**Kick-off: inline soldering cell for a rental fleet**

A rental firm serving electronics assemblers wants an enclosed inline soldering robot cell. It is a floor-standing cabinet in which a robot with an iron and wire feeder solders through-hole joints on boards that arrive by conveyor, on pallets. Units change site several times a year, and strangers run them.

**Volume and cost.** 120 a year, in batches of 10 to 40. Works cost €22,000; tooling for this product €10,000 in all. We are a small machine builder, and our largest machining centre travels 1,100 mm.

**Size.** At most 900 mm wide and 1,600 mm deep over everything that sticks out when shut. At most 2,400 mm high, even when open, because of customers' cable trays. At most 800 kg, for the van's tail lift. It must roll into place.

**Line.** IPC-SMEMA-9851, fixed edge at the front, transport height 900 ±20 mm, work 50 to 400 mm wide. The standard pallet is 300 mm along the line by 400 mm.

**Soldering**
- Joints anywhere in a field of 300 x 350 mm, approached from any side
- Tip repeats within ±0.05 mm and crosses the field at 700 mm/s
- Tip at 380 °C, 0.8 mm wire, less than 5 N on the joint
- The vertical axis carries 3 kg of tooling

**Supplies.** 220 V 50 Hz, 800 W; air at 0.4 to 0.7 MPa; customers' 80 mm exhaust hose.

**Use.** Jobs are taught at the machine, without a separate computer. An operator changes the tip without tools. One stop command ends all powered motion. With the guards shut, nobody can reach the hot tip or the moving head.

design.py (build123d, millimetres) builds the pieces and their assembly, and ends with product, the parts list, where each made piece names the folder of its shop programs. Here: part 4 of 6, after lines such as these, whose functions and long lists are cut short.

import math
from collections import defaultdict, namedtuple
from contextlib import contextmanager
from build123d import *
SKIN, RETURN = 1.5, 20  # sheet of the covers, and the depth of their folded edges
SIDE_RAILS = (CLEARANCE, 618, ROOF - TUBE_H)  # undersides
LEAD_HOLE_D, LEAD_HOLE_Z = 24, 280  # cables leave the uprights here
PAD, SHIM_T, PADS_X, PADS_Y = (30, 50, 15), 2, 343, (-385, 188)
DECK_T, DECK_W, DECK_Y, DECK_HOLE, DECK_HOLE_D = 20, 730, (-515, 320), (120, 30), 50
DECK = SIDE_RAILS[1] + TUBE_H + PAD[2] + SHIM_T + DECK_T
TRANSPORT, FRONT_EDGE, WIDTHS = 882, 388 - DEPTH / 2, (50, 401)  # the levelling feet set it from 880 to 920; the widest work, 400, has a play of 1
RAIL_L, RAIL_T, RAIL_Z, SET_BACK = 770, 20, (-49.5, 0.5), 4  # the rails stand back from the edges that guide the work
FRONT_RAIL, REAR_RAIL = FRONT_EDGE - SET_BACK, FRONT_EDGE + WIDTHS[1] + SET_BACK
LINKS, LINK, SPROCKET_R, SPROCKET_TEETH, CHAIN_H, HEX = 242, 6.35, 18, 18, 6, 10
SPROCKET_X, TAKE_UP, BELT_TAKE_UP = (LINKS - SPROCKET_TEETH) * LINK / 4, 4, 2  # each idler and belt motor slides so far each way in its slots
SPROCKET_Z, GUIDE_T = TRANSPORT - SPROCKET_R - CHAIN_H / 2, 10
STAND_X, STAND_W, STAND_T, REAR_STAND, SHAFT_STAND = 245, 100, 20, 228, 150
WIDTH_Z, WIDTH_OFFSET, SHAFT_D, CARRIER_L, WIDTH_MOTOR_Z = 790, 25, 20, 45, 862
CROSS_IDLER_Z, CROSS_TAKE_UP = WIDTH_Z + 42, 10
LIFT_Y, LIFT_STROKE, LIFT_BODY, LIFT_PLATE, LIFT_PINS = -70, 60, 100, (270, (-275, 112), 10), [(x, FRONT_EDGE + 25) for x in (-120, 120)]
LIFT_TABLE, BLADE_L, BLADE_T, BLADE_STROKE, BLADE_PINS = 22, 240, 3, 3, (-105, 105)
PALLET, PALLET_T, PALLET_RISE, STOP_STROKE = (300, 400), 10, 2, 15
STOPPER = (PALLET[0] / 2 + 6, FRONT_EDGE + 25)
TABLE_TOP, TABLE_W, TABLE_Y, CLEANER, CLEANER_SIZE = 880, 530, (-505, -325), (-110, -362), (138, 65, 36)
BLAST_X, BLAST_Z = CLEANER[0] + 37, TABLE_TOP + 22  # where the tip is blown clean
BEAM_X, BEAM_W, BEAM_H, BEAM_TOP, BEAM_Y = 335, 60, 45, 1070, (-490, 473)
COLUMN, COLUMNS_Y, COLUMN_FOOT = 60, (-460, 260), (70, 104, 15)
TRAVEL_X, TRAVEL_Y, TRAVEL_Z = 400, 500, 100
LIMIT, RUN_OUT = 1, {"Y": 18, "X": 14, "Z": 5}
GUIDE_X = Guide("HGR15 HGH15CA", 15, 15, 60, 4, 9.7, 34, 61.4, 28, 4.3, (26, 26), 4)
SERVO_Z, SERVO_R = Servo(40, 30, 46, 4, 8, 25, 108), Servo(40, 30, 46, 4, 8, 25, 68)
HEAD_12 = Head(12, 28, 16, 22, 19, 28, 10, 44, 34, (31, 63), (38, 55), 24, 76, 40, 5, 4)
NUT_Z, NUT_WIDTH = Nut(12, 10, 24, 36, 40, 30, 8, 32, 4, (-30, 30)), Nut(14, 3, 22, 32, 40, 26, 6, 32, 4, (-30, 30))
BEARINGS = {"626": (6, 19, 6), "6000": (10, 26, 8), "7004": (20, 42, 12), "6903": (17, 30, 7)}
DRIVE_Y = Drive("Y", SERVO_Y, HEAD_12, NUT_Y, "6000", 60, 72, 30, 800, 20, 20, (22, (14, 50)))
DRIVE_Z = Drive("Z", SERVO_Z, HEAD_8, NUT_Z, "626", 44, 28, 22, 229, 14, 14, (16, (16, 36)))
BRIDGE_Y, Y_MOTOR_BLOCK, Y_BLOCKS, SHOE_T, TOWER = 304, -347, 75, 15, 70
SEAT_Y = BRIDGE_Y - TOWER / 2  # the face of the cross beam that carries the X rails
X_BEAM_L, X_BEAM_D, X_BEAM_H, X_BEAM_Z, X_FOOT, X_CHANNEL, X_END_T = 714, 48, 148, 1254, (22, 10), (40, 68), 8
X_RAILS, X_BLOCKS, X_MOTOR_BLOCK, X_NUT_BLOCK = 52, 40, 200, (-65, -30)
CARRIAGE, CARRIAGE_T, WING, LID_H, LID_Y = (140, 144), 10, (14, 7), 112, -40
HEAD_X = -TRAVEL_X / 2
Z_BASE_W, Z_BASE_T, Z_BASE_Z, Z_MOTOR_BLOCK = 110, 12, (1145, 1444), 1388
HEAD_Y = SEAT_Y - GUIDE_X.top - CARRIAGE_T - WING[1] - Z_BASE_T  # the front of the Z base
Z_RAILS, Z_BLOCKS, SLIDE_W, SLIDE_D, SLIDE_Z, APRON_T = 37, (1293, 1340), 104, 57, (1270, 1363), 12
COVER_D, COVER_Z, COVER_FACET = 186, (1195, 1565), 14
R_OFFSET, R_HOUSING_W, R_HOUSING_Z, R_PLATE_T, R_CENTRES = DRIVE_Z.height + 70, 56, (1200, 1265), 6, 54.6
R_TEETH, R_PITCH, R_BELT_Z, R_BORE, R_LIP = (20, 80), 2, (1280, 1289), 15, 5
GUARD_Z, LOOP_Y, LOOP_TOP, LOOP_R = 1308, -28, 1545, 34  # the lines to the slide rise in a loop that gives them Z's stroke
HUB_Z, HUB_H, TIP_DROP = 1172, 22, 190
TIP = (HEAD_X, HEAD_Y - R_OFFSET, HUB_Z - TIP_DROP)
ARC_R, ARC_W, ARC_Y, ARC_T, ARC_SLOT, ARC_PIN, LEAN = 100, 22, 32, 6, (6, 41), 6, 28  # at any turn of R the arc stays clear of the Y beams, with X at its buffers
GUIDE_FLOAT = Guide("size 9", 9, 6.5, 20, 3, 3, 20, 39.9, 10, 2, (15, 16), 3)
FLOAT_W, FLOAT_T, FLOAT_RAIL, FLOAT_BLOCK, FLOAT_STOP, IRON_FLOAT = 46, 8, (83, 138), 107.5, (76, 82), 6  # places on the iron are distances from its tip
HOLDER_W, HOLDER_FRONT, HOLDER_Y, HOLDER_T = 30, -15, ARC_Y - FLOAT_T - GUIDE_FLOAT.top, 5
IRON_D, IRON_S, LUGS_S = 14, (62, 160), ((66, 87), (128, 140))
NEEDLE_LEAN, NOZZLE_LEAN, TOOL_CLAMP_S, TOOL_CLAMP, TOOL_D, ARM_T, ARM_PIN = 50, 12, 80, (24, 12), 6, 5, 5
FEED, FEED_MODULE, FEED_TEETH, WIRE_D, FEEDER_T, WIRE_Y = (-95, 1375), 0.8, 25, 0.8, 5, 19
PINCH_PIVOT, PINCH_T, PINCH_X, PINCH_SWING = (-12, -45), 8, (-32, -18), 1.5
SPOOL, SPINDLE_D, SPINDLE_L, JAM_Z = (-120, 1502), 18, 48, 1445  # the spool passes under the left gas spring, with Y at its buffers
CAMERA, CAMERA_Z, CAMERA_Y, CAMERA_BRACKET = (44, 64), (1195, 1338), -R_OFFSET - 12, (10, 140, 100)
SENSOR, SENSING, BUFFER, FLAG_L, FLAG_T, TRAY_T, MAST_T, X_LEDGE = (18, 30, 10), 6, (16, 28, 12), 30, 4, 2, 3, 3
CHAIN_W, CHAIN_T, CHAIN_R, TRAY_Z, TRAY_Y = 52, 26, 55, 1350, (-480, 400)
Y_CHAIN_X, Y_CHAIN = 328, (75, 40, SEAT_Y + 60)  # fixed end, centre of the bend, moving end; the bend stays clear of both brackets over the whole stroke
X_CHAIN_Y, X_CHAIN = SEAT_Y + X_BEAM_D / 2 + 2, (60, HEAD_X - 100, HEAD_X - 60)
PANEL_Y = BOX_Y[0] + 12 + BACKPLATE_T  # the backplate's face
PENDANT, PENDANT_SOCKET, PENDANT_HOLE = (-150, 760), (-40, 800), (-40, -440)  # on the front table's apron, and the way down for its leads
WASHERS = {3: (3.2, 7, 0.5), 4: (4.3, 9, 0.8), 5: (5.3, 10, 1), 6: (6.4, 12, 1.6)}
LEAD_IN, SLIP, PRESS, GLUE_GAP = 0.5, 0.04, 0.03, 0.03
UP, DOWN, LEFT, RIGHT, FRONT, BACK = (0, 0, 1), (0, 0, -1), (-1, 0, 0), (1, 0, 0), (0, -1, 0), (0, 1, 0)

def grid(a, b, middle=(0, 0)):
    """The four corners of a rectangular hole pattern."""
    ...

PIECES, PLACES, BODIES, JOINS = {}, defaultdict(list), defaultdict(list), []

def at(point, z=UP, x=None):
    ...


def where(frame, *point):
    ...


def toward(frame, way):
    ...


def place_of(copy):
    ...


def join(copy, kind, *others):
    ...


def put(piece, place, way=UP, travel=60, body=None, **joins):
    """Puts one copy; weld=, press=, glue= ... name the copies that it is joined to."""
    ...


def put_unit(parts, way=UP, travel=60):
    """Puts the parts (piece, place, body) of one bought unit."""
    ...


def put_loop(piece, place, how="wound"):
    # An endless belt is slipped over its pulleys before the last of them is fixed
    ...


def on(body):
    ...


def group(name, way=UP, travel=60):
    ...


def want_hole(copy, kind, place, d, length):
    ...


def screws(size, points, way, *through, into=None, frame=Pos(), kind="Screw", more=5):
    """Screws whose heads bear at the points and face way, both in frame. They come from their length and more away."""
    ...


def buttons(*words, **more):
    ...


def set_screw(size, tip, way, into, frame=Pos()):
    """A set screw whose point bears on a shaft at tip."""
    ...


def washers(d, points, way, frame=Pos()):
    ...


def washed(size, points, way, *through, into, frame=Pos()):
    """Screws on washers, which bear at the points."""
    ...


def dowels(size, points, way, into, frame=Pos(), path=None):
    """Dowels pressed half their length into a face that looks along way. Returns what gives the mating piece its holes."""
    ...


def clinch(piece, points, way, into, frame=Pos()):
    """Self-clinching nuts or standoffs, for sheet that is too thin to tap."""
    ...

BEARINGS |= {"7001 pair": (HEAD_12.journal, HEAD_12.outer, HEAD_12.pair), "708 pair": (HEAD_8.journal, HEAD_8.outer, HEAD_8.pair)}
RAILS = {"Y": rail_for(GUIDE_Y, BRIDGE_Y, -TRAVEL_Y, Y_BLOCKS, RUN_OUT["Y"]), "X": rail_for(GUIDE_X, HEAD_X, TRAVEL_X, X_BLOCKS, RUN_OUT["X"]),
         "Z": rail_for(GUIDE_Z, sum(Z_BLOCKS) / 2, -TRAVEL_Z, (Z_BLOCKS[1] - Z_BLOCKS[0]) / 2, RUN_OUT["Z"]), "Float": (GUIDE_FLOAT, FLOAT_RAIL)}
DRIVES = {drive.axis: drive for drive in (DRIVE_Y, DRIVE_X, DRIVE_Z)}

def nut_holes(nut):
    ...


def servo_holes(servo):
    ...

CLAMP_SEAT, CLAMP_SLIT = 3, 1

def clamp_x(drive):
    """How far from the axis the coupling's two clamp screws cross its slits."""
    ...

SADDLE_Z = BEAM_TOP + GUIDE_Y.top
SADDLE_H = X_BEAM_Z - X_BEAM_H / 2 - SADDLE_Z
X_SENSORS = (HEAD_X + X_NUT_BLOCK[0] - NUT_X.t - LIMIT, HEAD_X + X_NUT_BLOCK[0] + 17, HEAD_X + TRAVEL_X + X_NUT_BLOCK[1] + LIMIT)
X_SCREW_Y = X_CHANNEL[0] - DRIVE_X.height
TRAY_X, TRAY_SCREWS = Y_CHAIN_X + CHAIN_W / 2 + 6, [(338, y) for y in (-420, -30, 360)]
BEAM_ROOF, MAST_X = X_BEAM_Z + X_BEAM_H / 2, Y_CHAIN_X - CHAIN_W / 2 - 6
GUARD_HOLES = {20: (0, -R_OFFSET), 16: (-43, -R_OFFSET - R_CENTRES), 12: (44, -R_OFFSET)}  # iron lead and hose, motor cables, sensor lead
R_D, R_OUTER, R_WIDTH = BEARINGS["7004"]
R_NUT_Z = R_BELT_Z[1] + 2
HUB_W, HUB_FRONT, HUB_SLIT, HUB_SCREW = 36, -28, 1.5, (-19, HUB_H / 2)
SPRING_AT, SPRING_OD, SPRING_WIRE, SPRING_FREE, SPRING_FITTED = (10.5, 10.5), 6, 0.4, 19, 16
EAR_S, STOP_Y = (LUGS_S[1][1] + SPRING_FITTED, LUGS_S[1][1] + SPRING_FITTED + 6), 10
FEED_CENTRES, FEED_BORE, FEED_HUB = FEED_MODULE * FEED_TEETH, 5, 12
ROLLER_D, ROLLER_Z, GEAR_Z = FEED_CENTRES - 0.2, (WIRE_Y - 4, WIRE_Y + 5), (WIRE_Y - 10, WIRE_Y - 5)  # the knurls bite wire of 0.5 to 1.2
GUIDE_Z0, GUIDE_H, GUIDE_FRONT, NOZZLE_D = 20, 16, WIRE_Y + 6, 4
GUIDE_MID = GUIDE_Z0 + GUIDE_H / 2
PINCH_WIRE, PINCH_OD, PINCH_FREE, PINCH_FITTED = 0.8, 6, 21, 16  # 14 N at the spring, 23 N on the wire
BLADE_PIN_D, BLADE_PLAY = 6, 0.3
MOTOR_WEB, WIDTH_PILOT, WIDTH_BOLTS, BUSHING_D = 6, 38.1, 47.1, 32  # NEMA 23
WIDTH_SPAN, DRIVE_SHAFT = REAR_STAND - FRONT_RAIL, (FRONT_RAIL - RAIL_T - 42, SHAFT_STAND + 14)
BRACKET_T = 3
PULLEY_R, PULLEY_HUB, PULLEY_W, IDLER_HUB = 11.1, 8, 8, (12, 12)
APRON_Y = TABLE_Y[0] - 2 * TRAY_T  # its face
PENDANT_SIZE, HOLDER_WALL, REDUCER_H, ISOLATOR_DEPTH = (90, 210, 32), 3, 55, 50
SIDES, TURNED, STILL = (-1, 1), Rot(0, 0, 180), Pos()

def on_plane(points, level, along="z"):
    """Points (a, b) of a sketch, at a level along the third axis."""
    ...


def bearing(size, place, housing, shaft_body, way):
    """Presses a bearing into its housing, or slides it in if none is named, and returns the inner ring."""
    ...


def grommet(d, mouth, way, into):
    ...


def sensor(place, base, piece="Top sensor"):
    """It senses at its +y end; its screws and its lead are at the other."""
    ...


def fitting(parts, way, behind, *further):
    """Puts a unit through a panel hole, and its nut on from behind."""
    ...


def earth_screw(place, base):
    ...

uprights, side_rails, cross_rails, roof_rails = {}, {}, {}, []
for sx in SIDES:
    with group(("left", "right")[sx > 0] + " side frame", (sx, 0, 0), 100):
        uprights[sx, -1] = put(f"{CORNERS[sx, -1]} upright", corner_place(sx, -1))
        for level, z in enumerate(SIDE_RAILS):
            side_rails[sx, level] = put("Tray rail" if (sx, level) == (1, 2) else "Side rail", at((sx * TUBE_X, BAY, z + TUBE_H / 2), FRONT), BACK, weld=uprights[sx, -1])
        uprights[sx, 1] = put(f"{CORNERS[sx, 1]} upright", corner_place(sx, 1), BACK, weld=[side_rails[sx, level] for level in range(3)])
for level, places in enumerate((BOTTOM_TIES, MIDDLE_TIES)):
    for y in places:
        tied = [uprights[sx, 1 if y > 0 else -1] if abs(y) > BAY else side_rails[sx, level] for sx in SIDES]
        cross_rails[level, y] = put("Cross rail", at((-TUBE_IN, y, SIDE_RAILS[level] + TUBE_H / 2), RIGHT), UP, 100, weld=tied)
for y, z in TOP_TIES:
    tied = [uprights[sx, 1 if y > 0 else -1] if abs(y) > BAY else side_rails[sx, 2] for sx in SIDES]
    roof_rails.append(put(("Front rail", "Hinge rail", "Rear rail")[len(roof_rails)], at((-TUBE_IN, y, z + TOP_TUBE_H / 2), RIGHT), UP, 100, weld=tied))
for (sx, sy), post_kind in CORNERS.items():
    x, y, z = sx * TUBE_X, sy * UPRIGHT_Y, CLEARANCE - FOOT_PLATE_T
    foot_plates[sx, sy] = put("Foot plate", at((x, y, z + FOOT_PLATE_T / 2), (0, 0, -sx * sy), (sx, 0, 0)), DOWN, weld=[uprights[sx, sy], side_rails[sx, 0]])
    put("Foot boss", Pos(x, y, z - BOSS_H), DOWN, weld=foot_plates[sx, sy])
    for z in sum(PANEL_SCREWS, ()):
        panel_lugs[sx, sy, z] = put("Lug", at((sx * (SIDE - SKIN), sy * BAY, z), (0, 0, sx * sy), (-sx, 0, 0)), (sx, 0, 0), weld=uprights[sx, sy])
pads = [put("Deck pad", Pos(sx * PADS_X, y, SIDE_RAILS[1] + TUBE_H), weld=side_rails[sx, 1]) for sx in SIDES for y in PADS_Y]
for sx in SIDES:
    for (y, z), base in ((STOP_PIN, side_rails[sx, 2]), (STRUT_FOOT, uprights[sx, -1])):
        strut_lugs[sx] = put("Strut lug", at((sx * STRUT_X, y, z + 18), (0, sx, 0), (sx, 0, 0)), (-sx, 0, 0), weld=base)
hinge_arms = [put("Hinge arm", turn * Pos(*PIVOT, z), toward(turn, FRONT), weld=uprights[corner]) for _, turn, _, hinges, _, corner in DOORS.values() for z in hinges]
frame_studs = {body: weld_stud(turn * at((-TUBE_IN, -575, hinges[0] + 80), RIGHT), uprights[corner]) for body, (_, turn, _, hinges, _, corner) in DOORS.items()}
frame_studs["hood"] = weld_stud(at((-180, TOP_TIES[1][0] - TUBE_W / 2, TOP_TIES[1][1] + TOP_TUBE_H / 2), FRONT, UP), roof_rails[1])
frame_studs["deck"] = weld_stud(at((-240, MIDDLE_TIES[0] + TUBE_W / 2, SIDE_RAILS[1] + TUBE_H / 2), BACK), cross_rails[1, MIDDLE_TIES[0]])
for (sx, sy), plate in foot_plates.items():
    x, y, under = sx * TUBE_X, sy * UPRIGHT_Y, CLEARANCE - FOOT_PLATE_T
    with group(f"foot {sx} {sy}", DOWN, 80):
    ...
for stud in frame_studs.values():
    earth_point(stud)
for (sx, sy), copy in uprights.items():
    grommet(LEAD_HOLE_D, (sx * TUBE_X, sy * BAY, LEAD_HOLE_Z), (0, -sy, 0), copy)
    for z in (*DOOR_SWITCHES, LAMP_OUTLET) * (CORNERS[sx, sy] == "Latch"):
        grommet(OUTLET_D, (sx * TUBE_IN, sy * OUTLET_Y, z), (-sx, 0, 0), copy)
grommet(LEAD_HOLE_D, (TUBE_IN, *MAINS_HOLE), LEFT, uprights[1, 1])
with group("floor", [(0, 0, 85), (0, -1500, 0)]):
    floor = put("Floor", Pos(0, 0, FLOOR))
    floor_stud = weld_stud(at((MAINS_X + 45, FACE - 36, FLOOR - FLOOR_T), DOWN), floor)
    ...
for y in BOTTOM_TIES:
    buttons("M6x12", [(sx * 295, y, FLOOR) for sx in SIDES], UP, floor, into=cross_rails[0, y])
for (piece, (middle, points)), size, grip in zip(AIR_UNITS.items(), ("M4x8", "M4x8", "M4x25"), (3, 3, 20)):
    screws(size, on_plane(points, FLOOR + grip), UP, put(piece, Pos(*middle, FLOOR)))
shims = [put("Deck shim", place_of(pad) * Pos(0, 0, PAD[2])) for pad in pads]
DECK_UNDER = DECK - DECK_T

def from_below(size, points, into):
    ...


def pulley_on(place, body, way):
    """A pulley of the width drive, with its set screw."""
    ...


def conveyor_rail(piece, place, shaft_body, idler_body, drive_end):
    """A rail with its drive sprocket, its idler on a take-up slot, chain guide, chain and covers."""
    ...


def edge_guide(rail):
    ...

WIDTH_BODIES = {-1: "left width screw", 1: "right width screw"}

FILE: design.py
with group("deck", [(0, 0, 90), (900, 0, 0)]):
    deck = put("Deck", Pos(0, 0, DECK))
    grommet(DECK_HOLE_D, (*DECK_HOLE, DECK), UP, deck)
    grommet(LEAD_HOLE_D, (*PENDANT_HOLE, DECK), UP, deck)
    LIFT = Pos(0, LIFT_Y, DECK_UNDER)
    lift_cylinder, lift_table = put_unit([("Lift cylinder", LIFT), ("Lift table", LIFT, "lift")], DOWN)
    screws("M6x20", on_plane(grid(136, 30), -10), DOWN, lift_cylinder, into=deck, frame=LIFT)
    with on("lift"):
        plate_z = DECK + LIFT_TABLE
        with group("lift plate"):
            lift_plate = put("Lift plate", Pos(0, LIFT_Y, plate_z))
            for x, y in LIFT_PINS:
                screws("M6x20", [(x, y, plate_z)], DOWN, lift_plate, into=put("Locating pin", Pos(x, y, plate_z + LIFT_PLATE[2])))
        screws("M6x16", on_plane(grid(96, 26, (0, LIFT_Y)), plate_z + LIFT_PLATE[2] - 2), UP, lift_plate, into=lift_table)
    WIDTH_SENSOR = sensor(Pos(-STAND_X, REAR_RAIL + CARRIER_L - SENSING - 1, DECK), deck)
    stands, carriers, width_screws, width_nuts = {}, {}, {}, {}
    for sx in SIDES:
        x_shaft, x_screw, body = sx * (STAND_X + WIDTH_OFFSET), sx * (STAND_X - WIDTH_OFFSET), WIDTH_BODIES[sx]
        with group(body + " unit"):
            nut_place = at((x_screw, REAR_RAIL + CARRIER_L, WIDTH_Z), BACK)
            width_screws[sx], width_nuts[sx] = put_unit([("Width screw", at((x_screw, FRONT_RAIL, WIDTH_Z), BACK), body), ("Width nut", nut_place, "rear rail")])
            with on("rear rail"):
                carriers[sx] = put(("Left carrier", "Right carrier")[sx > 0], Pos(sx * STAND_X, REAR_RAIL, WIDTH_Z), FRONT, 500)
                screws("M4x16", on_plane(nut_holes(NUT_WIDTH), NUT_WIDTH.t), UP, width_nuts[sx], into=carriers[sx], frame=nut_place)
                put("Ball bushing", at((x_shaft, REAR_RAIL + 1.5, WIDTH_Z), BACK), BACK, glue=carriers[sx])
            put("Guide shaft", at((x_shaft, FRONT_RAIL, WIDTH_Z), BACK), BACK, 500)
            for y, way in ((REAR_RAIL + WIDTHS[0] - WIDTHS[1] - LIMIT, FRONT), (REAR_RAIL + CARRIER_L + LIMIT, BACK)):
                stop_place = at((x_shaft, y, WIDTH_Z), way, (sx, 0, 0))
                set_screw("M6x8", (SHAFT_D / 2, 0, 7), RIGHT, put("Shaft collar", stop_place, way, 100), stop_place)
            for sy, piece, place in ((-1, ("Left stand", "Right stand")[sx > 0], Pos(sx * STAND_X, FRONT_RAIL, DECK)), (1, ("Right stand", "Motor stand")[sx > 0], Pos(sx * STAND_X, REAR_STAND, DECK) * TURNED)):
                with group(f"{body} stand {sy}", (0, sy, 0), 80):
                    stands[sx, sy] = put(piece, place)
                    ring = bearing("6000", at((x_screw, place.position.Y, WIDTH_Z), (0, sy, 0)), stands[sx, sy], body, (0, -sy, 0))
                join(ring, "press", width_screws[sx])
                set_screw("M6x12", (x_shaft + sx * SHAFT_D / 2, place.position.Y + sy * STAND_T / 2, WIDTH_Z), (sx, 0, 0), stands[sx, sy])
        for sy, y in ((-1, FRONT_RAIL - STAND_T / 2), (1, REAR_STAND + STAND_T / 2)):
            from_below("M6x35", [(sx * STAND_X + dx, y) for dx in (-35, 35)], stands[sx, sy])
    WIDTH_MOTOR = at((STAND_X - WIDTH_OFFSET, REAR_STAND + STAND_T - MOTOR_WEB, WIDTH_MOTOR_Z), FRONT)
    width_motor, width_shaft = put_unit([("Width motor", WIDTH_MOTOR), ("Width motor shaft", WIDTH_MOTOR, "width motor")], [(0, -3, 0), (0, 0, 10), (0, -23, 0), (0, 0, 100)])
    washed("M4x12", on_plane(grid(WIDTH_BOLTS, WIDTH_BOLTS), -MOTOR_WEB), DOWN, into=width_motor, frame=WIDTH_MOTOR)
    PULLEYS_Y = [REAR_STAND + STAND_T + 1 + k * (PULLEY_HUB + PULLEY_W + 2) for k in (0, 1)]
    width_pulleys = [pulley_on(at((sx * (STAND_X - WIDTH_OFFSET), y, z), BACK, LEFT if z > WIDTH_Z or y > PULLEYS_Y[0] else UP), body, BACK)
                     for sx, y, z, body in ((1, PULLEYS_Y[0], WIDTH_MOTOR_Z, "width motor"), (1, PULLEYS_Y[0], WIDTH_Z, WIDTH_BODIES[1]), (1, PULLEYS_Y[1], WIDTH_Z, WIDTH_BODIES[1]), (-1, PULLEYS_Y[1], WIDTH_Z, WIDTH_BODIES[-1]))]
    BELT_IDLER = at((0, PULLEYS_Y[1] + PULLEY_HUB + (PULLEY_W + IDLER_HUB[1]) / 2, CROSS_IDLER_Z), FRONT)
    idler_bracket = put("Idler bracket", Pos(0, BELT_IDLER.position.Y, DECK))
    screws("M5x12", [(x, 18, BRACKET_T) for x in (-12, 12)], UP, idler_bracket, into=deck, frame=place_of(idler_bracket))
    pulley_hub, belt_idler = put_unit([("Pulley hub", BELT_IDLER), ("Idler pulley", BELT_IDLER, "belt idler")], FRONT)
    washed("M6x12", [(0, 0, -BRACKET_T)], DOWN, into=pulley_hub, frame=BELT_IDLER)
    for piece, y, way in (("Motor belt", PULLEYS_Y[0], UP), ("Cross belt", PULLEYS_Y[1], LEFT)):
        put_loop(piece, at((STAND_X - WIDTH_OFFSET, y + PULLEY_HUB + PULLEY_W / 2, WIDTH_Z), BACK, way))

    with group("front rail"):
        front_rail, front_guide, front_sprockets, front_chain = conveyor_rail("Conveyor rail", Pos(0, FRONT_RAIL, TRANSPORT), "drive shaft", "front idler", 1)
        BOARD_SENSORS = [at((x, FRONT_RAIL + GUIDE_T, SPROCKET_Z), BACK, LEFT) for x in (-302, 50, 302)]
        for place in BOARD_SENSORS:
            screws("M3x25", [(0, 0, 8)], UP, put("Board sensor", place, BACK), front_guide, into=front_rail, frame=place)
    with on("rear rail"), group("rear rail"):
        rear_rail, rear_guide, rear_sprockets, rear_chain = conveyor_rail("Moving rail", Pos(0, REAR_RAIL, TRANSPORT) * TURNED, "rear sprocket", "rear idler", -1)
        blade = put("Lifter blade", place_of(rear_guide) * Pos(0, GUIDE_T + BLADE_PLAY / 2, 0), FRONT, body="blade")
        for x in BLADE_PINS:
            place = place_of(rear_guide) * at((x, 0, 0), BACK)
            want_hole(rear_guide, "plain", place * Pos(0, 0, GUIDE_T), BLADE_PIN_D + 0.2, GUIDE_T)
            want_hole(rear_rail, "tap", place, 5, 8)
            blade_pin = put("Blade pin", place, FRONT, 30)
    for sx in SIDES:
        seats = [(sx * STAND_X + dx, TRANSPORT + RAIL_Z[0] + 25) for dx in (-35, 35)]
        screws("M6x35", on_plane(seats, FRONT_RAIL - RAIL_T / 2, "y"), UP, front_rail, into=stands[sx, -1])
        with on("rear rail"):
            screws("M6x35", on_plane(seats, REAR_RAIL + RAIL_T / 2, "y"), UP, rear_rail, into=carriers[sx])
    edge_guide(front_rail)
    with on("rear rail"):
        edge_guide(rear_rail)
    with group("shaft stand"):
        shaft_stand = put("Shaft stand", Pos(SPROCKET_X, SHAFT_STAND, DECK))
        seat = at((SPROCKET_X, SHAFT_STAND, SPROCKET_Z), FRONT)
        ring = bearing("6903", seat * Pos(0, 0, -BEARINGS["6903"][2]), shaft_stand, "drive shaft", FRONT)
        put("Hex bush", seat, FRONT, body="drive shaft", press=ring)
    from_below("M6x35", [(SPROCKET_X + dx, SHAFT_STAND + 8) for dx in (-19, -2)], shaft_stand)
    put("Drive shaft", at((SPROCKET_X, DRIVE_SHAFT[0], SPROCKET_Z), BACK), FRONT, 560, "drive shaft")
    GEARBOX = at((SPROCKET_X, FRONT_RAIL - RAIL_T, SPROCKET_Z), FRONT)
    transport_motor, transport_sleeve = put_unit([("Transport motor", GEARBOX), ("Transport sleeve", GEARBOX, "drive shaft")], FRONT)
    screws("M3x40", on_plane(grid(31, 33), 30), UP, transport_motor, into=front_rail, frame=GEARBOX)
    with on("drive shaft"):
        set_screw("M4x5", (0, HEX / 2, 35), BACK, transport_sleeve, GEARBOX)

    stop_cylinder, stop_rod = put_unit([("Stop cylinder", Pos(*STOPPER, DECK)), ("Stop rod", Pos(*STOPPER, DECK), "stop")], UP, 170)
    from_below("M5x30", [(STOPPER[0] + dx, STOPPER[1]) for dx in (-8, 8)], stop_cylinder)

    DECK_BOND = [frame_studs["deck"], earth_screw(at((-240, DECK_Y[0] + 35, DECK_UNDER), DOWN), deck)]
    RAIL_BOND = [earth_screw(at((-170, FRONT_RAIL - RAIL_T, TRANSPORT - 38), FRONT), front_rail), earth_screw(Pos(-170, FRONT_RAIL - 65, DECK), deck)]
    CALIBRATOR = Pos(60, CLEANER[1], TABLE_TOP)
    CLEANER_SCREWS, CALIBRATOR_SCREWS = ([(x + sx * half, CLEANER[1]) for sx in SIDES] for x, half in ((CLEANER[0], 57), (CALIBRATOR.position.X, 30)))
    HOLDER, HOLDER_SCREWS = at((PENDANT[0], APRON_Y, PENDANT[1]), FRONT), [(x, 45) for x in (-58, 58)]
    with group("front table", UP, 150):
        table = put("Front table", Pos(0, 0, DECK))
        clinch("Clinch M4", on_plane(HOLDER_SCREWS, -TRAY_T), DOWN, table, HOLDER)
        fitting([("Line socket", at((PENDANT_SOCKET[0], APRON_Y, PENDANT_SOCKET[1]), FRONT))], FRONT, TRAY_T)
        clinch("Clinch M4", on_plane(CLEANER_SCREWS + CALIBRATOR_SCREWS, TABLE_TOP - TRAY_T), DOWN, table)
    buttons("M5x12", on_plane(grid(TABLE_W + 28, 130, (0, sum(TABLE_Y) / 2)), DECK + TRAY_T), UP, table, into=deck)
    cleaner = put("Cleaner box", Pos(*CLEANER, TABLE_TOP))
    buttons("M4x6", on_plane(CLEANER_SCREWS, TABLE_TOP + SKIN), UP, cleaner)
    BLAST = at((CLEANER[0] + CLEANER_SIZE[0] / 2, CLEANER[1], BLAST_Z), RIGHT)
    put("Blast nozzle", BLAST, RIGHT, 30)
    put("Nut M5", BLAST * at((0, 0, -SKIN), DOWN), [(-25, 0, 0), (0, 0, 60)])
    put("Brass wool", Pos(*CLEANER, TABLE_TOP + SKIN), rests=cleaner)
    screws("M4x20", on_plane(CALIBRATOR_SCREWS, TABLE_TOP + 16), UP, put("Tip calibrator", CALIBRATOR))
for pad, shim in zip(pads, shims):
    screws("M12x35", [where(place_of(shim), 0, 0, SHIM_T + DECK_T)], UP, deck, shim, into=pad)
pendant_holder = put("Pendant holder", HOLDER, FRONT)
buttons("M4x8", on_plane(HOLDER_SCREWS, HOLDER_WALL), UP, pendant_holder, frame=HOLDER)
put("Pendant", HOLDER * Pos(0, 0, HOLDER_WALL + 0.5), UP, 100, rests=pendant_holder)


# ---------------------------------------------------------------- the linear axes
def guide_way(axis, frame, base, size, body, blocks):
    """Screws a rail down and slides its blocks on. frame: x along the axis from its zero, z out of the mounting face."""
    guide, (lo, hi) = RAILS[axis]
    rail = put(f"{axis} rail", frame * Pos((lo + hi) / 2, 0, 0), toward(frame, UP))
    count = int((hi - lo - 20) // guide.pitch) + 1
    screws(size, [((lo + hi) / 2 + (k - (count - 1) / 2) * guide.pitch, 0, guide.seat) for k in range(count)], UP, rail, into=base, frame=frame)
    return [put(f"{axis} block", frame * Pos(x, 0, 0), toward(frame, RIGHT), hi - x + guide.block_l, body) for x in blocks]


def buffers(axis, frame, base):
    lo, hi = RAILS[axis][1]
    for x in (lo - BUFFER[0] / 2, hi + BUFFER[0] / 2):
        screws("M4x16", [(x, 0, BUFFER[2] - 4)], UP, put("Buffer", frame * Pos(x, 0, 0), toward(frame, UP)), into=base, frame=frame)


def block_screws(axis, size, grip, blocks, plate):
    guide = RAILS[axis][0]
    for block in blocks:
        screws(size, on_plane(grid(*guide.holes[::-1]), guide.top + grip), UP, plate, into=block, frame=place_of(block))


def screw_drive(axis, frame, nut_place, moving, housing, roll=0):
    """Builds ball screw, nut housing, bearings, coupling and motor into one unit. housing() puts what the nut drives."""
    drive, body, out = DRIVES[axis], f"{axis.lower()} screw", toward(frame, UP)
    head, nut, servo = drive.head, drive.nut, drive.servo
    ball_screw, ball_nut = put_unit([(f"{axis} screw", frame, body), (f"{axis} nut", nut_place, moving)])
    with on(moving):
        driven = housing()
        screws(f"M{nut.m}x{16 + 4 * (nut.m > 4)}", on_plane(nut_holes(nut), nut.t), UP, ball_nut, into=driven, frame=nut_place)
    with group(f"{axis} end block", -out):
        end = put(f"{axis} end block", frame * Pos(0, 0, -drive.span))
        join(bearing(drive.end_bearing, frame * Pos(0, 0, -drive.span - BEARINGS[drive.end_bearing][2]), None, body, out), "press", ball_screw)
    with group(f"{axis} motor block", out):
        block = put(f"{axis} motor block", frame)
        join(bearing("7001 pair" if head is HEAD_12 else "708 pair", frame, block, body, -out), "press", ball_screw)
        cap = put("Large cap" if head is HEAD_12 else "Small cap", frame, -out)
        screws(f"M{head.cap_m}x{4 + 2 * head.cap_m}", on_plane(grid(*[head.cap - 2 - 2 * head.cap_m] * 2), -head.cap_t), DOWN, cap, into=block, frame=frame)
    with on(body):
        put(f"Locknut {head.journal}", frame, out, 70)
        coupling = put(f"Coupling {head.journal}", frame, out)
    seat = frame * Pos(0, 0, head.length) * Rot(0, 0, roll)
    case, shaft = put_unit([(f"{axis} motor", seat), (f"{axis} motor shaft", seat, body)], out)
    screws(f"M{servo.m}x{4 * servo.m - 4}", on_plane(servo_holes(servo), 6), UP, case, into=block, frame=seat)
    with on(body):
        screws("M3x10", [(clamp_x(drive), CLAMP_SEAT, z) for z in head.clamps], BACK, frame=frame)
    join(coupling, "clamp", ball_screw, shaft)
    return driven, block, end


def drive_dowels(axis, frame, base):
    """Dowels in the base, which line a drive's motor block and end block up with its rails."""
    drive = DRIVES[axis]
    half, rows = drive.feet
    return [dowels("5x12", on_plane(points, -drive.height, "y"), BACK, base, frame) for points in ([(sx * half, sum(rows) / 2) for sx in SIDES], [(0, -drive.span - drive.end_t / 2)])]


def drive_screws(axis, frame, size, grip, base, seats, block, end):
    """Screws a drive's two blocks to their base from behind."""
    drive = DRIVES[axis]
    half, rows = drive.feet
    for seat, copy, levels in zip(seats, (block, end), (rows, [-drive.span - drive.end_t / 2])):
        seat(copy)
        screws(size, [(sx * half, -drive.height - grip, z) for sx in SIDES for z in levels], FRONT, base, into=copy, frame=frame)


Y_DRIVE = at((BEAM_X, Y_MOTOR_BLOCK, BEAM_TOP + DRIVE_Y.height), FRONT)
beams, saddles, Y_SENSORS = {}, {}, []

for sx in SIDES:
    track, saddle_place = at((sx * BEAM_X, 0, BEAM_TOP), UP, BACK), Pos(sx * BEAM_X, BRIDGE_Y, SADDLE_Z)
    with group(("guide beam", "drive beam")[sx > 0], [(0, 0, 20), (sx * 200, 0, 0)]):
        beams[sx] = put(("Guide beam", "Drive beam")[sx > 0], Pos(sx * BEAM_X, 0, BEAM_TOP))
        feet = []
        for y in COLUMNS_Y:  # a dowel at each end of a column keeps the two beams parallel
            top_seat = dowels("6x12", [(sx * BEAM_X, y, BEAM_TOP - BEAM_H)], DOWN, beams[sx])
            column = put("Column", Pos(sx * BEAM_X, y, DECK + COLUMN_FOOT[2]), DOWN)
            foot_seat = dowels("6x50", [place_of(column).position], DOWN, column)
            screws("M8x30", [(sx * BEAM_X + dx, y + dx / 2, BEAM_TOP - BEAM_H + 15) for dx in (-19, 19)], UP, beams[sx], into=column, more=35)
            feet.append(put("Column foot", Pos(sx * (BEAM_X - 5), y, DECK) * (STILL if sx > 0 else TURNED), DOWN))
            for seat, mate in ((top_seat, column), (foot_seat, feet[-1]), (foot_seat, deck)):
                seat(mate)
            screws("M8x20", [(sx * BEAM_X, y + dy, DECK + 8.5) for dy in (-13, 13)], DOWN, feet[-1], into=column, more=15)
        blocks = guide_way("Y", track, beams[sx], "M5x20", "bridge", (BRIDGE_Y - Y_BLOCKS, BRIDGE_Y + Y_BLOCKS))
        buffers("Y", track, beams[sx])
        if sx > 0:
            seats = drive_dowels("Y", Y_DRIVE, beams[sx])
            with group("Y drive"):
                saddles[sx], *y_blocks = screw_drive("Y", Y_DRIVE, at((BEAM_X, SEAT_Y, BEAM_TOP + DRIVE_Y.height), FRONT), "bridge", lambda: put("Saddle", saddle_place, BACK, 200), 180)
            drive_screws("Y", Y_DRIVE, "M6x35", 23, beams[sx], seats, *y_blocks)
            Y_SENSORS = [sensor(at((BEAM_X + BEAM_W / 2, y, BEAM_TOP - SENSOR[1] / 2), RIGHT), beams[sx], "Front sensor")
                         for y in (BRIDGE_Y - TRAVEL_Y - FLAG_L / 2 - LIMIT, BRIDGE_Y - 4, BRIDGE_Y + FLAG_L / 2 + LIMIT)]
        with on("bridge"):
            if sx < 0:
                saddles[sx] = put("Saddle", saddle_place)
            block_screws("Y", "M5x16", 10, blocks, saddles[sx])
            if sx > 0:
                flag = saddle_place * Pos(BEAM_W / 2, 0, 0)
                screws("M4x12", [(FLAG_T, y, 6) for y in (-8, 8)], RIGHT, put("Y flag", flag, RIGHT), into=saddles[sx], frame=flag)
    for foot in feet:
        for row in (grid(48, 82)[::2], grid(48, 82)[1::2]):
            screws("M8x30", on_plane(row, COLUMN_FOOT[2]), UP, foot, into=deck, frame=place_of(foot))

X_BEAM = Pos(0, SEAT_Y, X_BEAM_Z)
X_DRIVE = at((X_MOTOR_BLOCK, SEAT_Y + X_SCREW_Y, X_BEAM_Z), RIGHT, UP)
CARRIAGE_PLACE = Pos(HEAD_X, SEAT_Y - GUIDE_X.top, X_BEAM_Z)
with on("bridge"):
    foot_y, foot_z = SEAT_Y + X_BEAM_D + X_FOOT[0] / 2, SADDLE_Z + SADDLE_H
    beam_seats = [dowels("6x12", [(sx * BEAM_X, foot_y, foot_z)], UP, saddles[sx]) for sx in SIDES]
    with group("cross beam", [(0, 0, 20), (900, 0, 0)]):
        cross_beam = put("Cross beam", X_BEAM)
        x_blocks = []
        for side in SIDES:
            track = at((0, SEAT_Y, X_BEAM_Z + side * X_RAILS), FRONT)
            x_blocks += guide_way("X", track, cross_beam, "M4x20", "carriage", (HEAD_X - X_BLOCKS, HEAD_X + X_BLOCKS))
            buffers("X", track * Pos(0, -7 * side, 0), cross_beam)
        for x in X_SENSORS:
            sensor(at((x, SEAT_Y + X_CHANNEL[0], X_BEAM_Z), FRONT), cross_beam)
        nut_at = (HEAD_X + X_NUT_BLOCK[0], SEAT_Y + X_SCREW_Y, X_BEAM_Z)
        seats = drive_dowels("X", X_DRIVE, cross_beam)
        with group("X drive", FRONT, 90):
            nut_block, *blocks = screw_drive("X", X_DRIVE, at(nut_at, LEFT, UP), "carriage", lambda: put("Nut block", Pos(nut_at), RIGHT, 560))
        drive_screws("X", X_DRIVE, "M5x16", X_BEAM_D - X_CHANNEL[0], cross_beam, seats, *blocks)
        with on("carriage"):
            carriage = put("Carriage", CARRIAGE_PLACE, FRONT)
            block_screws("X", "M4x10", 5, x_blocks, carriage)
            screws("M5x16", on_plane(grid(19, 40, (sum(X_NUT_BLOCK) / 2, 0)), -4.5, "y"), FRONT, carriage, into=nut_block, frame=CARRIAGE_PLACE)
            base_seat = dowels("5x12", [(0, -CARRIAGE_T - WING[1], side * (CARRIAGE[1] - WING[0]) / 2) for side in SIDES], FRONT, carriage, CARRIAGE_PLACE)
        beam_ends = {}
        for sx in SIDES:
            beam_ends[sx] = put("Beam end", X_BEAM * Pos(sx * (X_BEAM_L + X_END_T) / 2, 0, 0), (sx, 0, 0))
            buttons("M5x20", on_plane(grid(X_BEAM_D - 12, X_BEAM_H - 12, (X_BEAM_D / 2, 0)), sx * (X_BEAM_L / 2 + X_END_T), "x"), (sx, 0, 0), beam_ends[sx], into=cross_beam, frame=X_BEAM)
        lid = put("Beam lid", X_BEAM * Pos(0, LID_Y, 0), FRONT)
        for sx in SIDES:
            buttons("M3x8", [(sx * (X_BEAM_L + X_END_T) / 2, LID_Y - TRAY_T, z) for z in (-40, 40)], FRONT, lid, into=beam_ends[sx], frame=X_BEAM)
        X_JUNCTION = at((120, SEAT_Y + X_BEAM_D, X_BEAM_Z + 10), BACK, UP)
        screws("M4x20", [(0, y, 13) for y in (-28, 28)], UP, put("Junction box", X_JUNCTION, BACK), into=cross_beam, frame=X_JUNCTION)
    for sx, seat in zip(SIDES, beam_seats):
        seat(cross_beam)
        screws("M6x20", [(sx * BEAM_X + dx, foot_y, foot_z + X_FOOT[1]) for dx in (-14, 14)], UP, cross_beam, into=saddles[sx])

# ---------------------------------------------------------------- head
HEAD = Pos(HEAD_X, HEAD_Y, 0)
Z_DRIVE = HEAD * at((0, -DRIVE_Z.height, Z_MOTOR_BLOCK), UP, LEFT)
R_AXIS = HEAD * Pos(0, -R_OFFSET, 0)
AT_TIP = Pos(TIP)
IRON = AT_TIP * Rot(0, -LEAN, 0)
FEEDER = HEAD * Pos(FEED[0], Z_BASE_T, FEED[1])


def slide_unit():
    """The Z slide with the R housing, bearings and shaft."""
    global r_housing, r_shaft, r_plate
    low = R_HOUSING_Z[0] + R_LIP
    with group("Z slide", DOWN, 160):
        slide = put("Z slide", HEAD * Pos(0, 0, SLIDE_Z[0]))
        rows = (R_HOUSING_Z[0] + 12, R_HOUSING_Z[1] - 12)
        housing_seat = dowels("5x12", [(0, -SLIDE_D, z) for z in rows], FRONT, slide, HEAD)
        with group("R housing", FRONT):
            r_housing = put("R housing", R_AXIS * Pos(0, 0, R_HOUSING_Z[0]))
            rings = [bearing("7004", R_AXIS * Pos(0, 0, low), r_housing, "spindle", UP)]
            put("Outer spacer", R_AXIS * Pos(0, 0, low + R_WIDTH), UP, 70)
            put("Inner spacer", R_AXIS * Pos(0, 0, low + R_WIDTH), UP, 70, "spindle")
            rings.append(bearing("7004", R_AXIS * Pos(0, 0, R_HOUSING_Z[1] - R_WIDTH), r_housing, "spindle", UP))
            r_shaft = put("R shaft", R_AXIS * Pos(0, 0, HUB_Z), DOWN, 120, "spindle", press=rings)
            r_plate = put("R plate", R_AXIS * Pos(0, 0, R_HOUSING_Z[1]))
            buttons("M4x16", on_plane(grid(44, 44), R_HOUSING_Z[1] + R_PLATE_T), UP, r_plate, into=r_housing, frame=R_AXIS)
        housing_seat(r_housing)
        screws("M5x16", [(x, 6.5 - SLIDE_D, z) for x in (-18, 18) for z in rows], BACK, slide, into=r_housing, frame=HEAD)
    return slide


def on_arc(r, xs, y):
    """Places on an arc about the tip, beside a leaning axis."""
    return [(x, y, math.sqrt(r * r - x * x)) for x in xs]


def floating_iron():
    """The float base with its ball guide, and on that the iron, the needle and the fume nozzle."""
    base, track = put("Float base", IRON), IRON * at((0, ARC_Y - FLOAT_T, 0), FRONT, UP)
    middle, up = sum(FLOAT_RAIL) / 2, toward(IRON, UP)
    dowels(f"{ARC_PIN}x{2 * ARC_T}", on_arc(ARC_R, (-17, 17), ARC_Y), BACK, base, IRON)
    with group("float guide", FRONT):
        rail = put("Float rail", track * Pos(middle, 0, 0))
        block = put("Float block", track * Pos(FLOAT_BLOCK, 0, 0), up, 60, "iron")
    screws("M3x8", [(middle + k * GUIDE_FLOAT.pitch, 0, -4.5) for k in (-1, 0, 1)], DOWN, base, into=rail, frame=track)
    with on("iron"):
        holder = put("Iron holder", IRON, FRONT)
        block_screws("Float", "M3x8", HOLDER_T, [block], holder)
    put("Iron spring", IRON * Pos(*SPRING_AT, LUGS_S[1][1]), toward(IRON, RIGHT), 30)
    screws("M3x20", [(*SPRING_AT, EAR_S[1])], UP, into=base, frame=IRON)  # guides the spring
    with on("iron"):
        put("Iron", IRON, up, 140)
        for lug in LUGS_S:
            set_screw("M4x5", (IRON_D / 2 - 0.01, 0, sum(lug) / 2), RIGHT, holder, IRON)
        put("Tip", IRON, -up)
        put("Sleeve nut", IRON, -up, 70)
        arm_seat = dowels("4x10", on_arc(TOOL_CLAMP_S, (-11, 11), HOLDER_FRONT), FRONT, holder, IRON)
        with group("tool arm", FRONT):
            arm = put("Tool arm", AT_TIP * Pos(0, HOLDER_FRONT, 0))
            for piece, lean in (("Fume nozzle", NOZZLE_LEAN), ("Needle", NEEDLE_LEAN)):
                aim = AT_TIP * Rot(0, lean, 0)
                with group(piece.lower(), BACK):
                    clamp = put("Tool clamp", aim * Pos(0, 0, TOOL_CLAMP_S))
                    dowels(f"{ARM_PIN}x{2 * ARM_T}", on_arc(TOOL_CLAMP_S, (-8, 8), HOLDER_FRONT), FRONT, clamp, aim)
                    put(piece, aim, toward(aim, DOWN), 40)
                    set_screw("M4x5", (TOOL_D / 2 - 0.01, 0, TOOL_CLAMP_S), RIGHT, clamp, aim)
                washed("M4x12", [(0, HOLDER_FRONT - ARM_T, TOOL_CLAMP_S)], FRONT, into=clamp, frame=aim)
        arm_seat(arm)
        thumb = IRON * at((0, HOLDER_FRONT - ARM_T, TOOL_CLAMP_S), FRONT)
        for copy, kind in ((arm, "pass"), (holder, "tap")):
            want_hole(copy, kind, thumb, 4, 12)
        put("Thumb screw", thumb, FRONT, 20)
    return base, holder


def geared_wheel(piece, place):
    with group(piece.lower(), FRONT, 30):
        wheel = put(piece, place)
        return wheel, put("Feed gear", place * Pos(0, 0, GEAR_Z[0]), BACK, press=wheel)


with on("carriage"), group("head", [(0, -60, 0), (-HEAD_X, 0, 0), (0, -950, 0)]):
    z_base = put("Z base", HEAD * Pos(0, 0, X_BEAM_Z))
    z_blocks = []
    for sx in SIDES:
        track = HEAD * at((sx * Z_RAILS, 0, 0), FRONT, UP)
        z_blocks += guide_way("Z", track, z_base, "M3x10", "slide", Z_BLOCKS)
        buffers("Z", track, z_base)
    z_top, z_low = SLIDE_Z[1] + NUT_Z.t - SENSING, SLIDE_Z[0] - TRAVEL_Z + SENSING
    Z_SENSORS = [sensor(HEAD * at((x, 0, z), FRONT, way), z_base) for x, z, way in ((-11, z_top - 3, RIGHT), (11, z_top + LIMIT, RIGHT), (11, z_low - LIMIT, LEFT))]
    seats = drive_dowels("Z", Z_DRIVE, z_base)
    with group("Z drive", FRONT):
        z_slide, *blocks = screw_drive("Z", Z_DRIVE, HEAD * at((0, -DRIVE_Z.height, SLIDE_Z[1]), UP, LEFT), "slide", slide_unit)
    drive_screws("Z", Z_DRIVE, "M4x16", 7.5, z_base, seats, *blocks)
    with on("slide"):
        block_screws("Z", "M3x30", 26.5, z_blocks, z_slide)
        R_MOTOR = R_AXIS * at((0, -R_CENTRES, R_HOUSING_Z[1]), DOWN, BACK)
        r_motor, r_motor_shaft = put_unit([("R motor", R_MOTOR), ("R motor shaft", R_MOTOR, "r motor")], DOWN)
        screws("M4x20", on_plane(servo_holes(SERVO_R), 6), UP, r_motor, frame=R_MOTOR)
        washers(4, on_plane(servo_holes(SERVO_R), -R_PLATE_T), DOWN, R_MOTOR)
        for point in on_plane(servo_holes(SERVO_R), -R_PLATE_T - WASHERS[4][2]):
            put("Nut M4", R_MOTOR * at(point, DOWN), UP, 20)
        grub_z = R_HOUSING_Z[1] + R_PLATE_T + 3.5
        with on("r motor"):
            r_motor_pulley = put("R motor pulley", R_AXIS * Pos(0, -R_CENTRES, R_HOUSING_Z[1] + R_PLATE_T))
            set_screw("M3x4", (-SERVO_R.shaft / 2, -R_CENTRES, grub_z), LEFT, r_motor_pulley, R_AXIS)
        with on("spindle"):
            r_pulley = put("R pulley", R_AXIS * Pos(0, 0, R_HOUSING_Z[1]), UP, 40)
            put("R locknut", R_AXIS * Pos(0, 0, R_NUT_Z), UP, 30)
            set_screw("M4x5", (-R_D / 2, 0, grub_z), LEFT, r_pulley, R_AXIS)
        put_loop("R belt", R_AXIS * at((0, 0, sum(R_BELT_Z) / 2), UP, FRONT))
        sensor(R_AXIS * at((R_HOUSING_W / 2, 0, R_HOUSING_Z[0] + SENSOR[1] / 2), RIGHT, FRONT), r_housing, "Front sensor")
        with group("belt guard", FRONT, 130):
            belt_guard = put("Belt guard", HEAD * Pos(0, 0, GUARD_Z))
            for d, point in GUARD_HOLES.items():
                grommet(d, where(HEAD, *point, GUARD_Z + SKIN), UP, belt_guard)
        buttons("M4x8", [(x, -SLIDE_D - SKIN, GUARD_Z + 20) for x in (-16, 16)], FRONT, belt_guard, into=z_slide, frame=HEAD)

    with on("spindle"):
        with group("iron", DOWN):
            hub = put("Hub", R_AXIS * Pos(0, 0, HUB_Z))
            flag = place_of(hub) * Pos(HUB_W / 2, 0, 0)
            screws("M3x6", [(TRAY_T, y, 8) for y in (-3.5, 3.5)], RIGHT, put("R flag", flag, RIGHT), into=hub, frame=flag)
            arc_seat = dowels("4x10", [(x, ARC_Y, TIP_DROP + HUB_H / 2) for x in (-13.5, 13.5)], BACK, hub, AT_TIP)
            arc = put("Arc bracket", AT_TIP * Pos(0, ARC_Y, 0), BACK)
            arc_seat(arc)
            screws("M5x16", [(x, ARC_Y + ARC_T, TIP_DROP + HUB_H / 2) for x in (-6, 6)], BACK, arc, into=hub, frame=AT_TIP)
            with group("iron holder", FRONT):
                float_base, holder = floating_iron()
            washed("M5x16", on_arc(ARC_R, (-8, 8), ARC_Y + ARC_T), BACK, into=float_base, frame=IRON)
        join(hub, "clamp", r_shaft)
        screws("M5x30", [(HUB_W / 2, *HUB_SCREW)], RIGHT, frame=place_of(hub))

    BRACKET_PLACE = HEAD * Pos((CARRIAGE[0] - WING[0]) / 2, 0, X_BEAM_Z)
    bracket_seat = dowels("5x12", [(0, 0, z) for z in (-40, 40)], FRONT, z_base, BRACKET_PLACE)
    camera_bracket = put("Camera bracket", BRACKET_PLACE, FRONT)
    bracket_seat(camera_bracket)
    screws("M5x20", [(0, Z_BASE_T - 5.5, z) for z in (-22, 22)], BACK, z_base, into=camera_bracket, frame=BRACKET_PLACE)
    with group("head cover", FRONT, 220):
        cover = put("Head cover", HEAD * Pos(0, 0, COVER_Z[0]))
        put("Head cap", HEAD * Pos(0, 0, COVER_Z[1]), weld=cover)
    for sx in SIDES:
        buttons("M4x10", [(sx * (Z_BASE_W / 2 + SKIN), Z_BASE_T / 2, z) for z in (1361, 1436)], (sx, 0, 0), cover, into=z_base, frame=HEAD)

    with group("feeder", BACK):
        feeder_plate = put("Feeder plate", FEEDER)
        wheels = [FEEDER * at((-side * FEED_CENTRES / 2, 0, 0), FRONT) for side in SIDES]
        FEED_MOTOR, PINCH_PLACE = FEEDER * at((FEED_CENTRES / 2, FEEDER_T, 0), BACK), FEEDER * at((PINCH_PIVOT[0], 0, PINCH_PIVOT[1]), FRONT)
        feed_motor, feed_shaft = put_unit([("Feed motor", FEED_MOTOR), ("Feed motor shaft", FEED_MOTOR, "feed wheel")], BACK)
        screws("M3x10", on_plane(grid(31, 31), -FEEDER_T), DOWN, feeder_plate, into=feed_motor, frame=FEED_MOTOR)
        with on("feed wheel"):
            wheel, feed_gear = geared_wheel("Feed wheel", wheels[0])
            set_screw("M3x3", (0.01 - FEED_BORE / 2, 0, 4.5), LEFT, wheel, wheels[0])
        with on("pinch arm"), group("pinch arm", [(-3, 0, 0), (0, -40, 0)]):
            pinch_arm = put("Pinch arm", FEEDER)
            with on("pinch wheel"):
                _, pinch_gear = geared_wheel("Pinch wheel", wheels[1])
            want_hole(pinch_arm, "tap", wheels[1] * Pos(0, 0, PINCH_T), 4, 5)
            put("Wheel pin", wheels[1] * Pos(0, 0, PINCH_T), FRONT, 40)
        want_hole(feeder_plate, "tap", PINCH_PLACE, 4, 5)
        put("Arm pin", PINCH_PLACE, FRONT, 30)
        dowels("4x10", [where(Rot(0, 0, PINCH_SWING), PINCH_X[0] - 2 - PINCH_PIVOT[0], 55, 0)], UP, feeder_plate, PINCH_PLACE)
        pinch_stop = f"Dowel 4x10-{len(PLACES['Dowel 4x10'])}"
        for side in SIDES:
            with group(f"wire guide {side}", FRONT):
                guide = put("Wire guide", FEEDER * Pos(0, 0, side * GUIDE_MID))
                put("Wire nozzle", FEEDER * at((0, -WIRE_Y, 0), (0, 0, side)), (0, 0, -side))
                set_screw("M3x4", (0, -WIRE_Y - (NOZZLE_D - SLIP) / 2, side * (GUIDE_MID - 4)), FRONT, guide, FEEDER)
                if side < 0:  # grips the ferrule of the feed tube
                    set_screw("M3x4", (0, -WIRE_Y - (NOZZLE_D - SLIP) / 2, side * (GUIDE_MID + 4)), FRONT, guide, FEEDER)
            screws("M3x20", [(x, -16, side * GUIDE_MID) for x in (-6.5, 6.5)], FRONT, guide, into=feeder_plate, frame=FEEDER)
        PINCH_SPRING = FEEDER * at((PINCH_X[0], -PINCH_T / 2, GUIDE_MID), LEFT)
        put("Pinch spring", PINCH_SPRING, LEFT, 30)
        washed("M3x35", [(0, 0, PINCH_FITTED)], UP, into=guide, frame=PINCH_SPRING)
        JAM_SENSOR = FEEDER * at((0, 0, JAM_Z - FEED[1] + 10), FRONT)
        screws("M3x20", [(x, 0, 16) for x in (-11, 11)], UP, put("Jam sensor", JAM_SENSOR, FRONT), into=feeder_plate, frame=JAM_SENSOR)
        SPOOL_PLACE = HEAD * at((SPOOL[0], Z_BASE_T, SPOOL[1]), FRONT)
        spindle = put("Spool spindle", SPOOL_PLACE, FRONT)
        screws("M6x16", [(0, 0, -FEEDER_T)], DOWN, feeder_plate, into=spindle, frame=SPOOL_PLACE)
        put("Spool", SPOOL_PLACE, FRONT, body="spool")
        want_hole(spindle, "tap", SPOOL_PLACE * Pos(0, 0, SPINDLE_L), 6, 10)
        put("Spool knob", SPOOL_PLACE * Pos(0, 0, SPINDLE_L), FRONT)
    X_CHAIN_TOP = BEAM_ROOF + 2 * CHAIN_R
    X_RUN_SCREWS = [(X_CHAIN[2] - 10, X_CHAIN_Y + dy) for dy in (-12, 12)]
    with group("chain bracket", BACK):
        chain_bracket = put("Chain bracket", HEAD * Pos(0, Z_BASE_T + FEEDER_T, X_CHAIN_TOP))
        clinch("Clinch M4", on_plane(X_RUN_SCREWS, X_CHAIN_TOP - TRAY_T), DOWN, chain_bracket)
    screws("M5x16", [(x, Z_BASE_T + FEEDER_T + TRAY_T, 1416) for x in (-46, -31)], BACK, chain_bracket, feeder_plate, into=z_base, frame=HEAD)
    HEAD_JUNCTION = HEAD * at((38, Z_BASE_T, 1395), BACK, LEFT)
    screws("M4x20", [(-8, y, 13) for y in (-28, 28)], UP, put("Junction box", HEAD_JUNCTION, BACK), into=z_base, frame=HEAD_JUNCTION)
base_seat(z_base)
with on("carriage"):
    screws("M5x20", on_plane(grid(CARRIAGE[0] - 14, CARRIAGE[1] - WING[0], (0, X_BEAM_Z)), 0, "y"), FRONT, z_base, into=carriage, frame=HEAD)
    CAMERA_PLACE = BRACKET_PLACE * Pos(CAMERA_BRACKET[0] / 2, CAMERA_Y, CAMERA_Z[0] - X_BEAM_Z)
    camera, _ = put_unit([("Camera", CAMERA_PLACE), ("Ring light", CAMERA_PLACE * Pos(CAMERA[0] / 2, 0, 0))], RIGHT)
    screws("M4x40", on_plane(grid(44, 80, (0, X_BEAM_Z - CAMERA_Z[0])), CAMERA[0] - 12, "x"), RIGHT, camera, into=camera_bracket, frame=CAMERA_PLACE)

# ---------------------------------------------------------------- cable chains
CHAIN_FLOOR = 2.5
TRAY_NUTS, MAST_NUTS = ([(Y_CHAIN_X + dx, end - 10) for dx in (-12, 12)] for end in Y_CHAIN[::2])
with on("bridge"):
    with group("chain mast", UP, 30):
        mast = put("Chain mast", Pos(MAST_X, SEAT_Y, BEAM_ROOF))
        clinch("Clinch M4", on_plane(MAST_NUTS, TRAY_Z + 2 * CHAIN_R - MAST_T), DOWN, mast)
    screws("M5x10", [(MAST_X - 19, SEAT_Y + y, BEAM_ROOF + MAST_T) for y in (24, 42)], UP, mast, into=cross_beam)
    place = Pos(X_CHAIN[1], X_CHAIN_Y, BEAM_ROOF + CHAIN_T / 2 + CHAIN_R)
    x_chain, x_run = put_unit([("X chain", place), ("X moving chain", place, "carriage")], BACK, 80)
    buttons("M4x8", [(X_CHAIN[0] - 10, X_CHAIN_Y - 2 + dy, BEAM_ROOF + CHAIN_FLOOR) for dy in (-7, 7)], UP, x_chain, into=cross_beam)
with on("carriage"):
    buttons("M4x8", on_plane(X_RUN_SCREWS, X_CHAIN_TOP + CHAIN_FLOOR), UP, x_run)
with group("chain tray", RIGHT, 100):
    tray = put("Chain tray", Pos(TRAY_X, 0, TRAY_Z))
    clinch("Clinch M4", on_plane(TRAY_NUTS, TRAY_Z - TRAY_T), DOWN, tray)
screws("M6x10", on_plane(TRAY_SCREWS, SIDE_RAILS[2] - TRAY_T), DOWN, tray, into=side_rails[1, 2], more=15)
place = at((Y_CHAIN_X, Y_CHAIN[1], TRAY_Z + CHAIN_T / 2 + CHAIN_R), UP, BACK)
y_chain, y_run = put_unit([("Y chain", place), ("Y moving chain", place, "bridge")], LEFT, 100)
buttons("M4x8", on_plane(TRAY_NUTS, TRAY_Z + CHAIN_FLOOR), UP, y_chain, more=35)
with on("bridge"):
    buttons("M4x8", on_plane(MAST_NUTS, TRAY_Z + 2 * CHAIN_R + CHAIN_FLOOR), UP, y_run, more=35)
with on("pallet"):
    PALLET_PLACE = Pos(0, (FRONT_RAIL + REAR_RAIL) / 2, TRANSPORT)
    put("Workpiece", PALLET_PLACE * Pos(0, 0, PALLET_T), UP, 20, rests=put("Pallet", PALLET_PLACE, LEFT, 600))

# ---------------------------------------------------------------- control box
UNITS = {}


def on_panel(x, z):
    return at((x, PANEL_Y, z), BACK, LEFT)
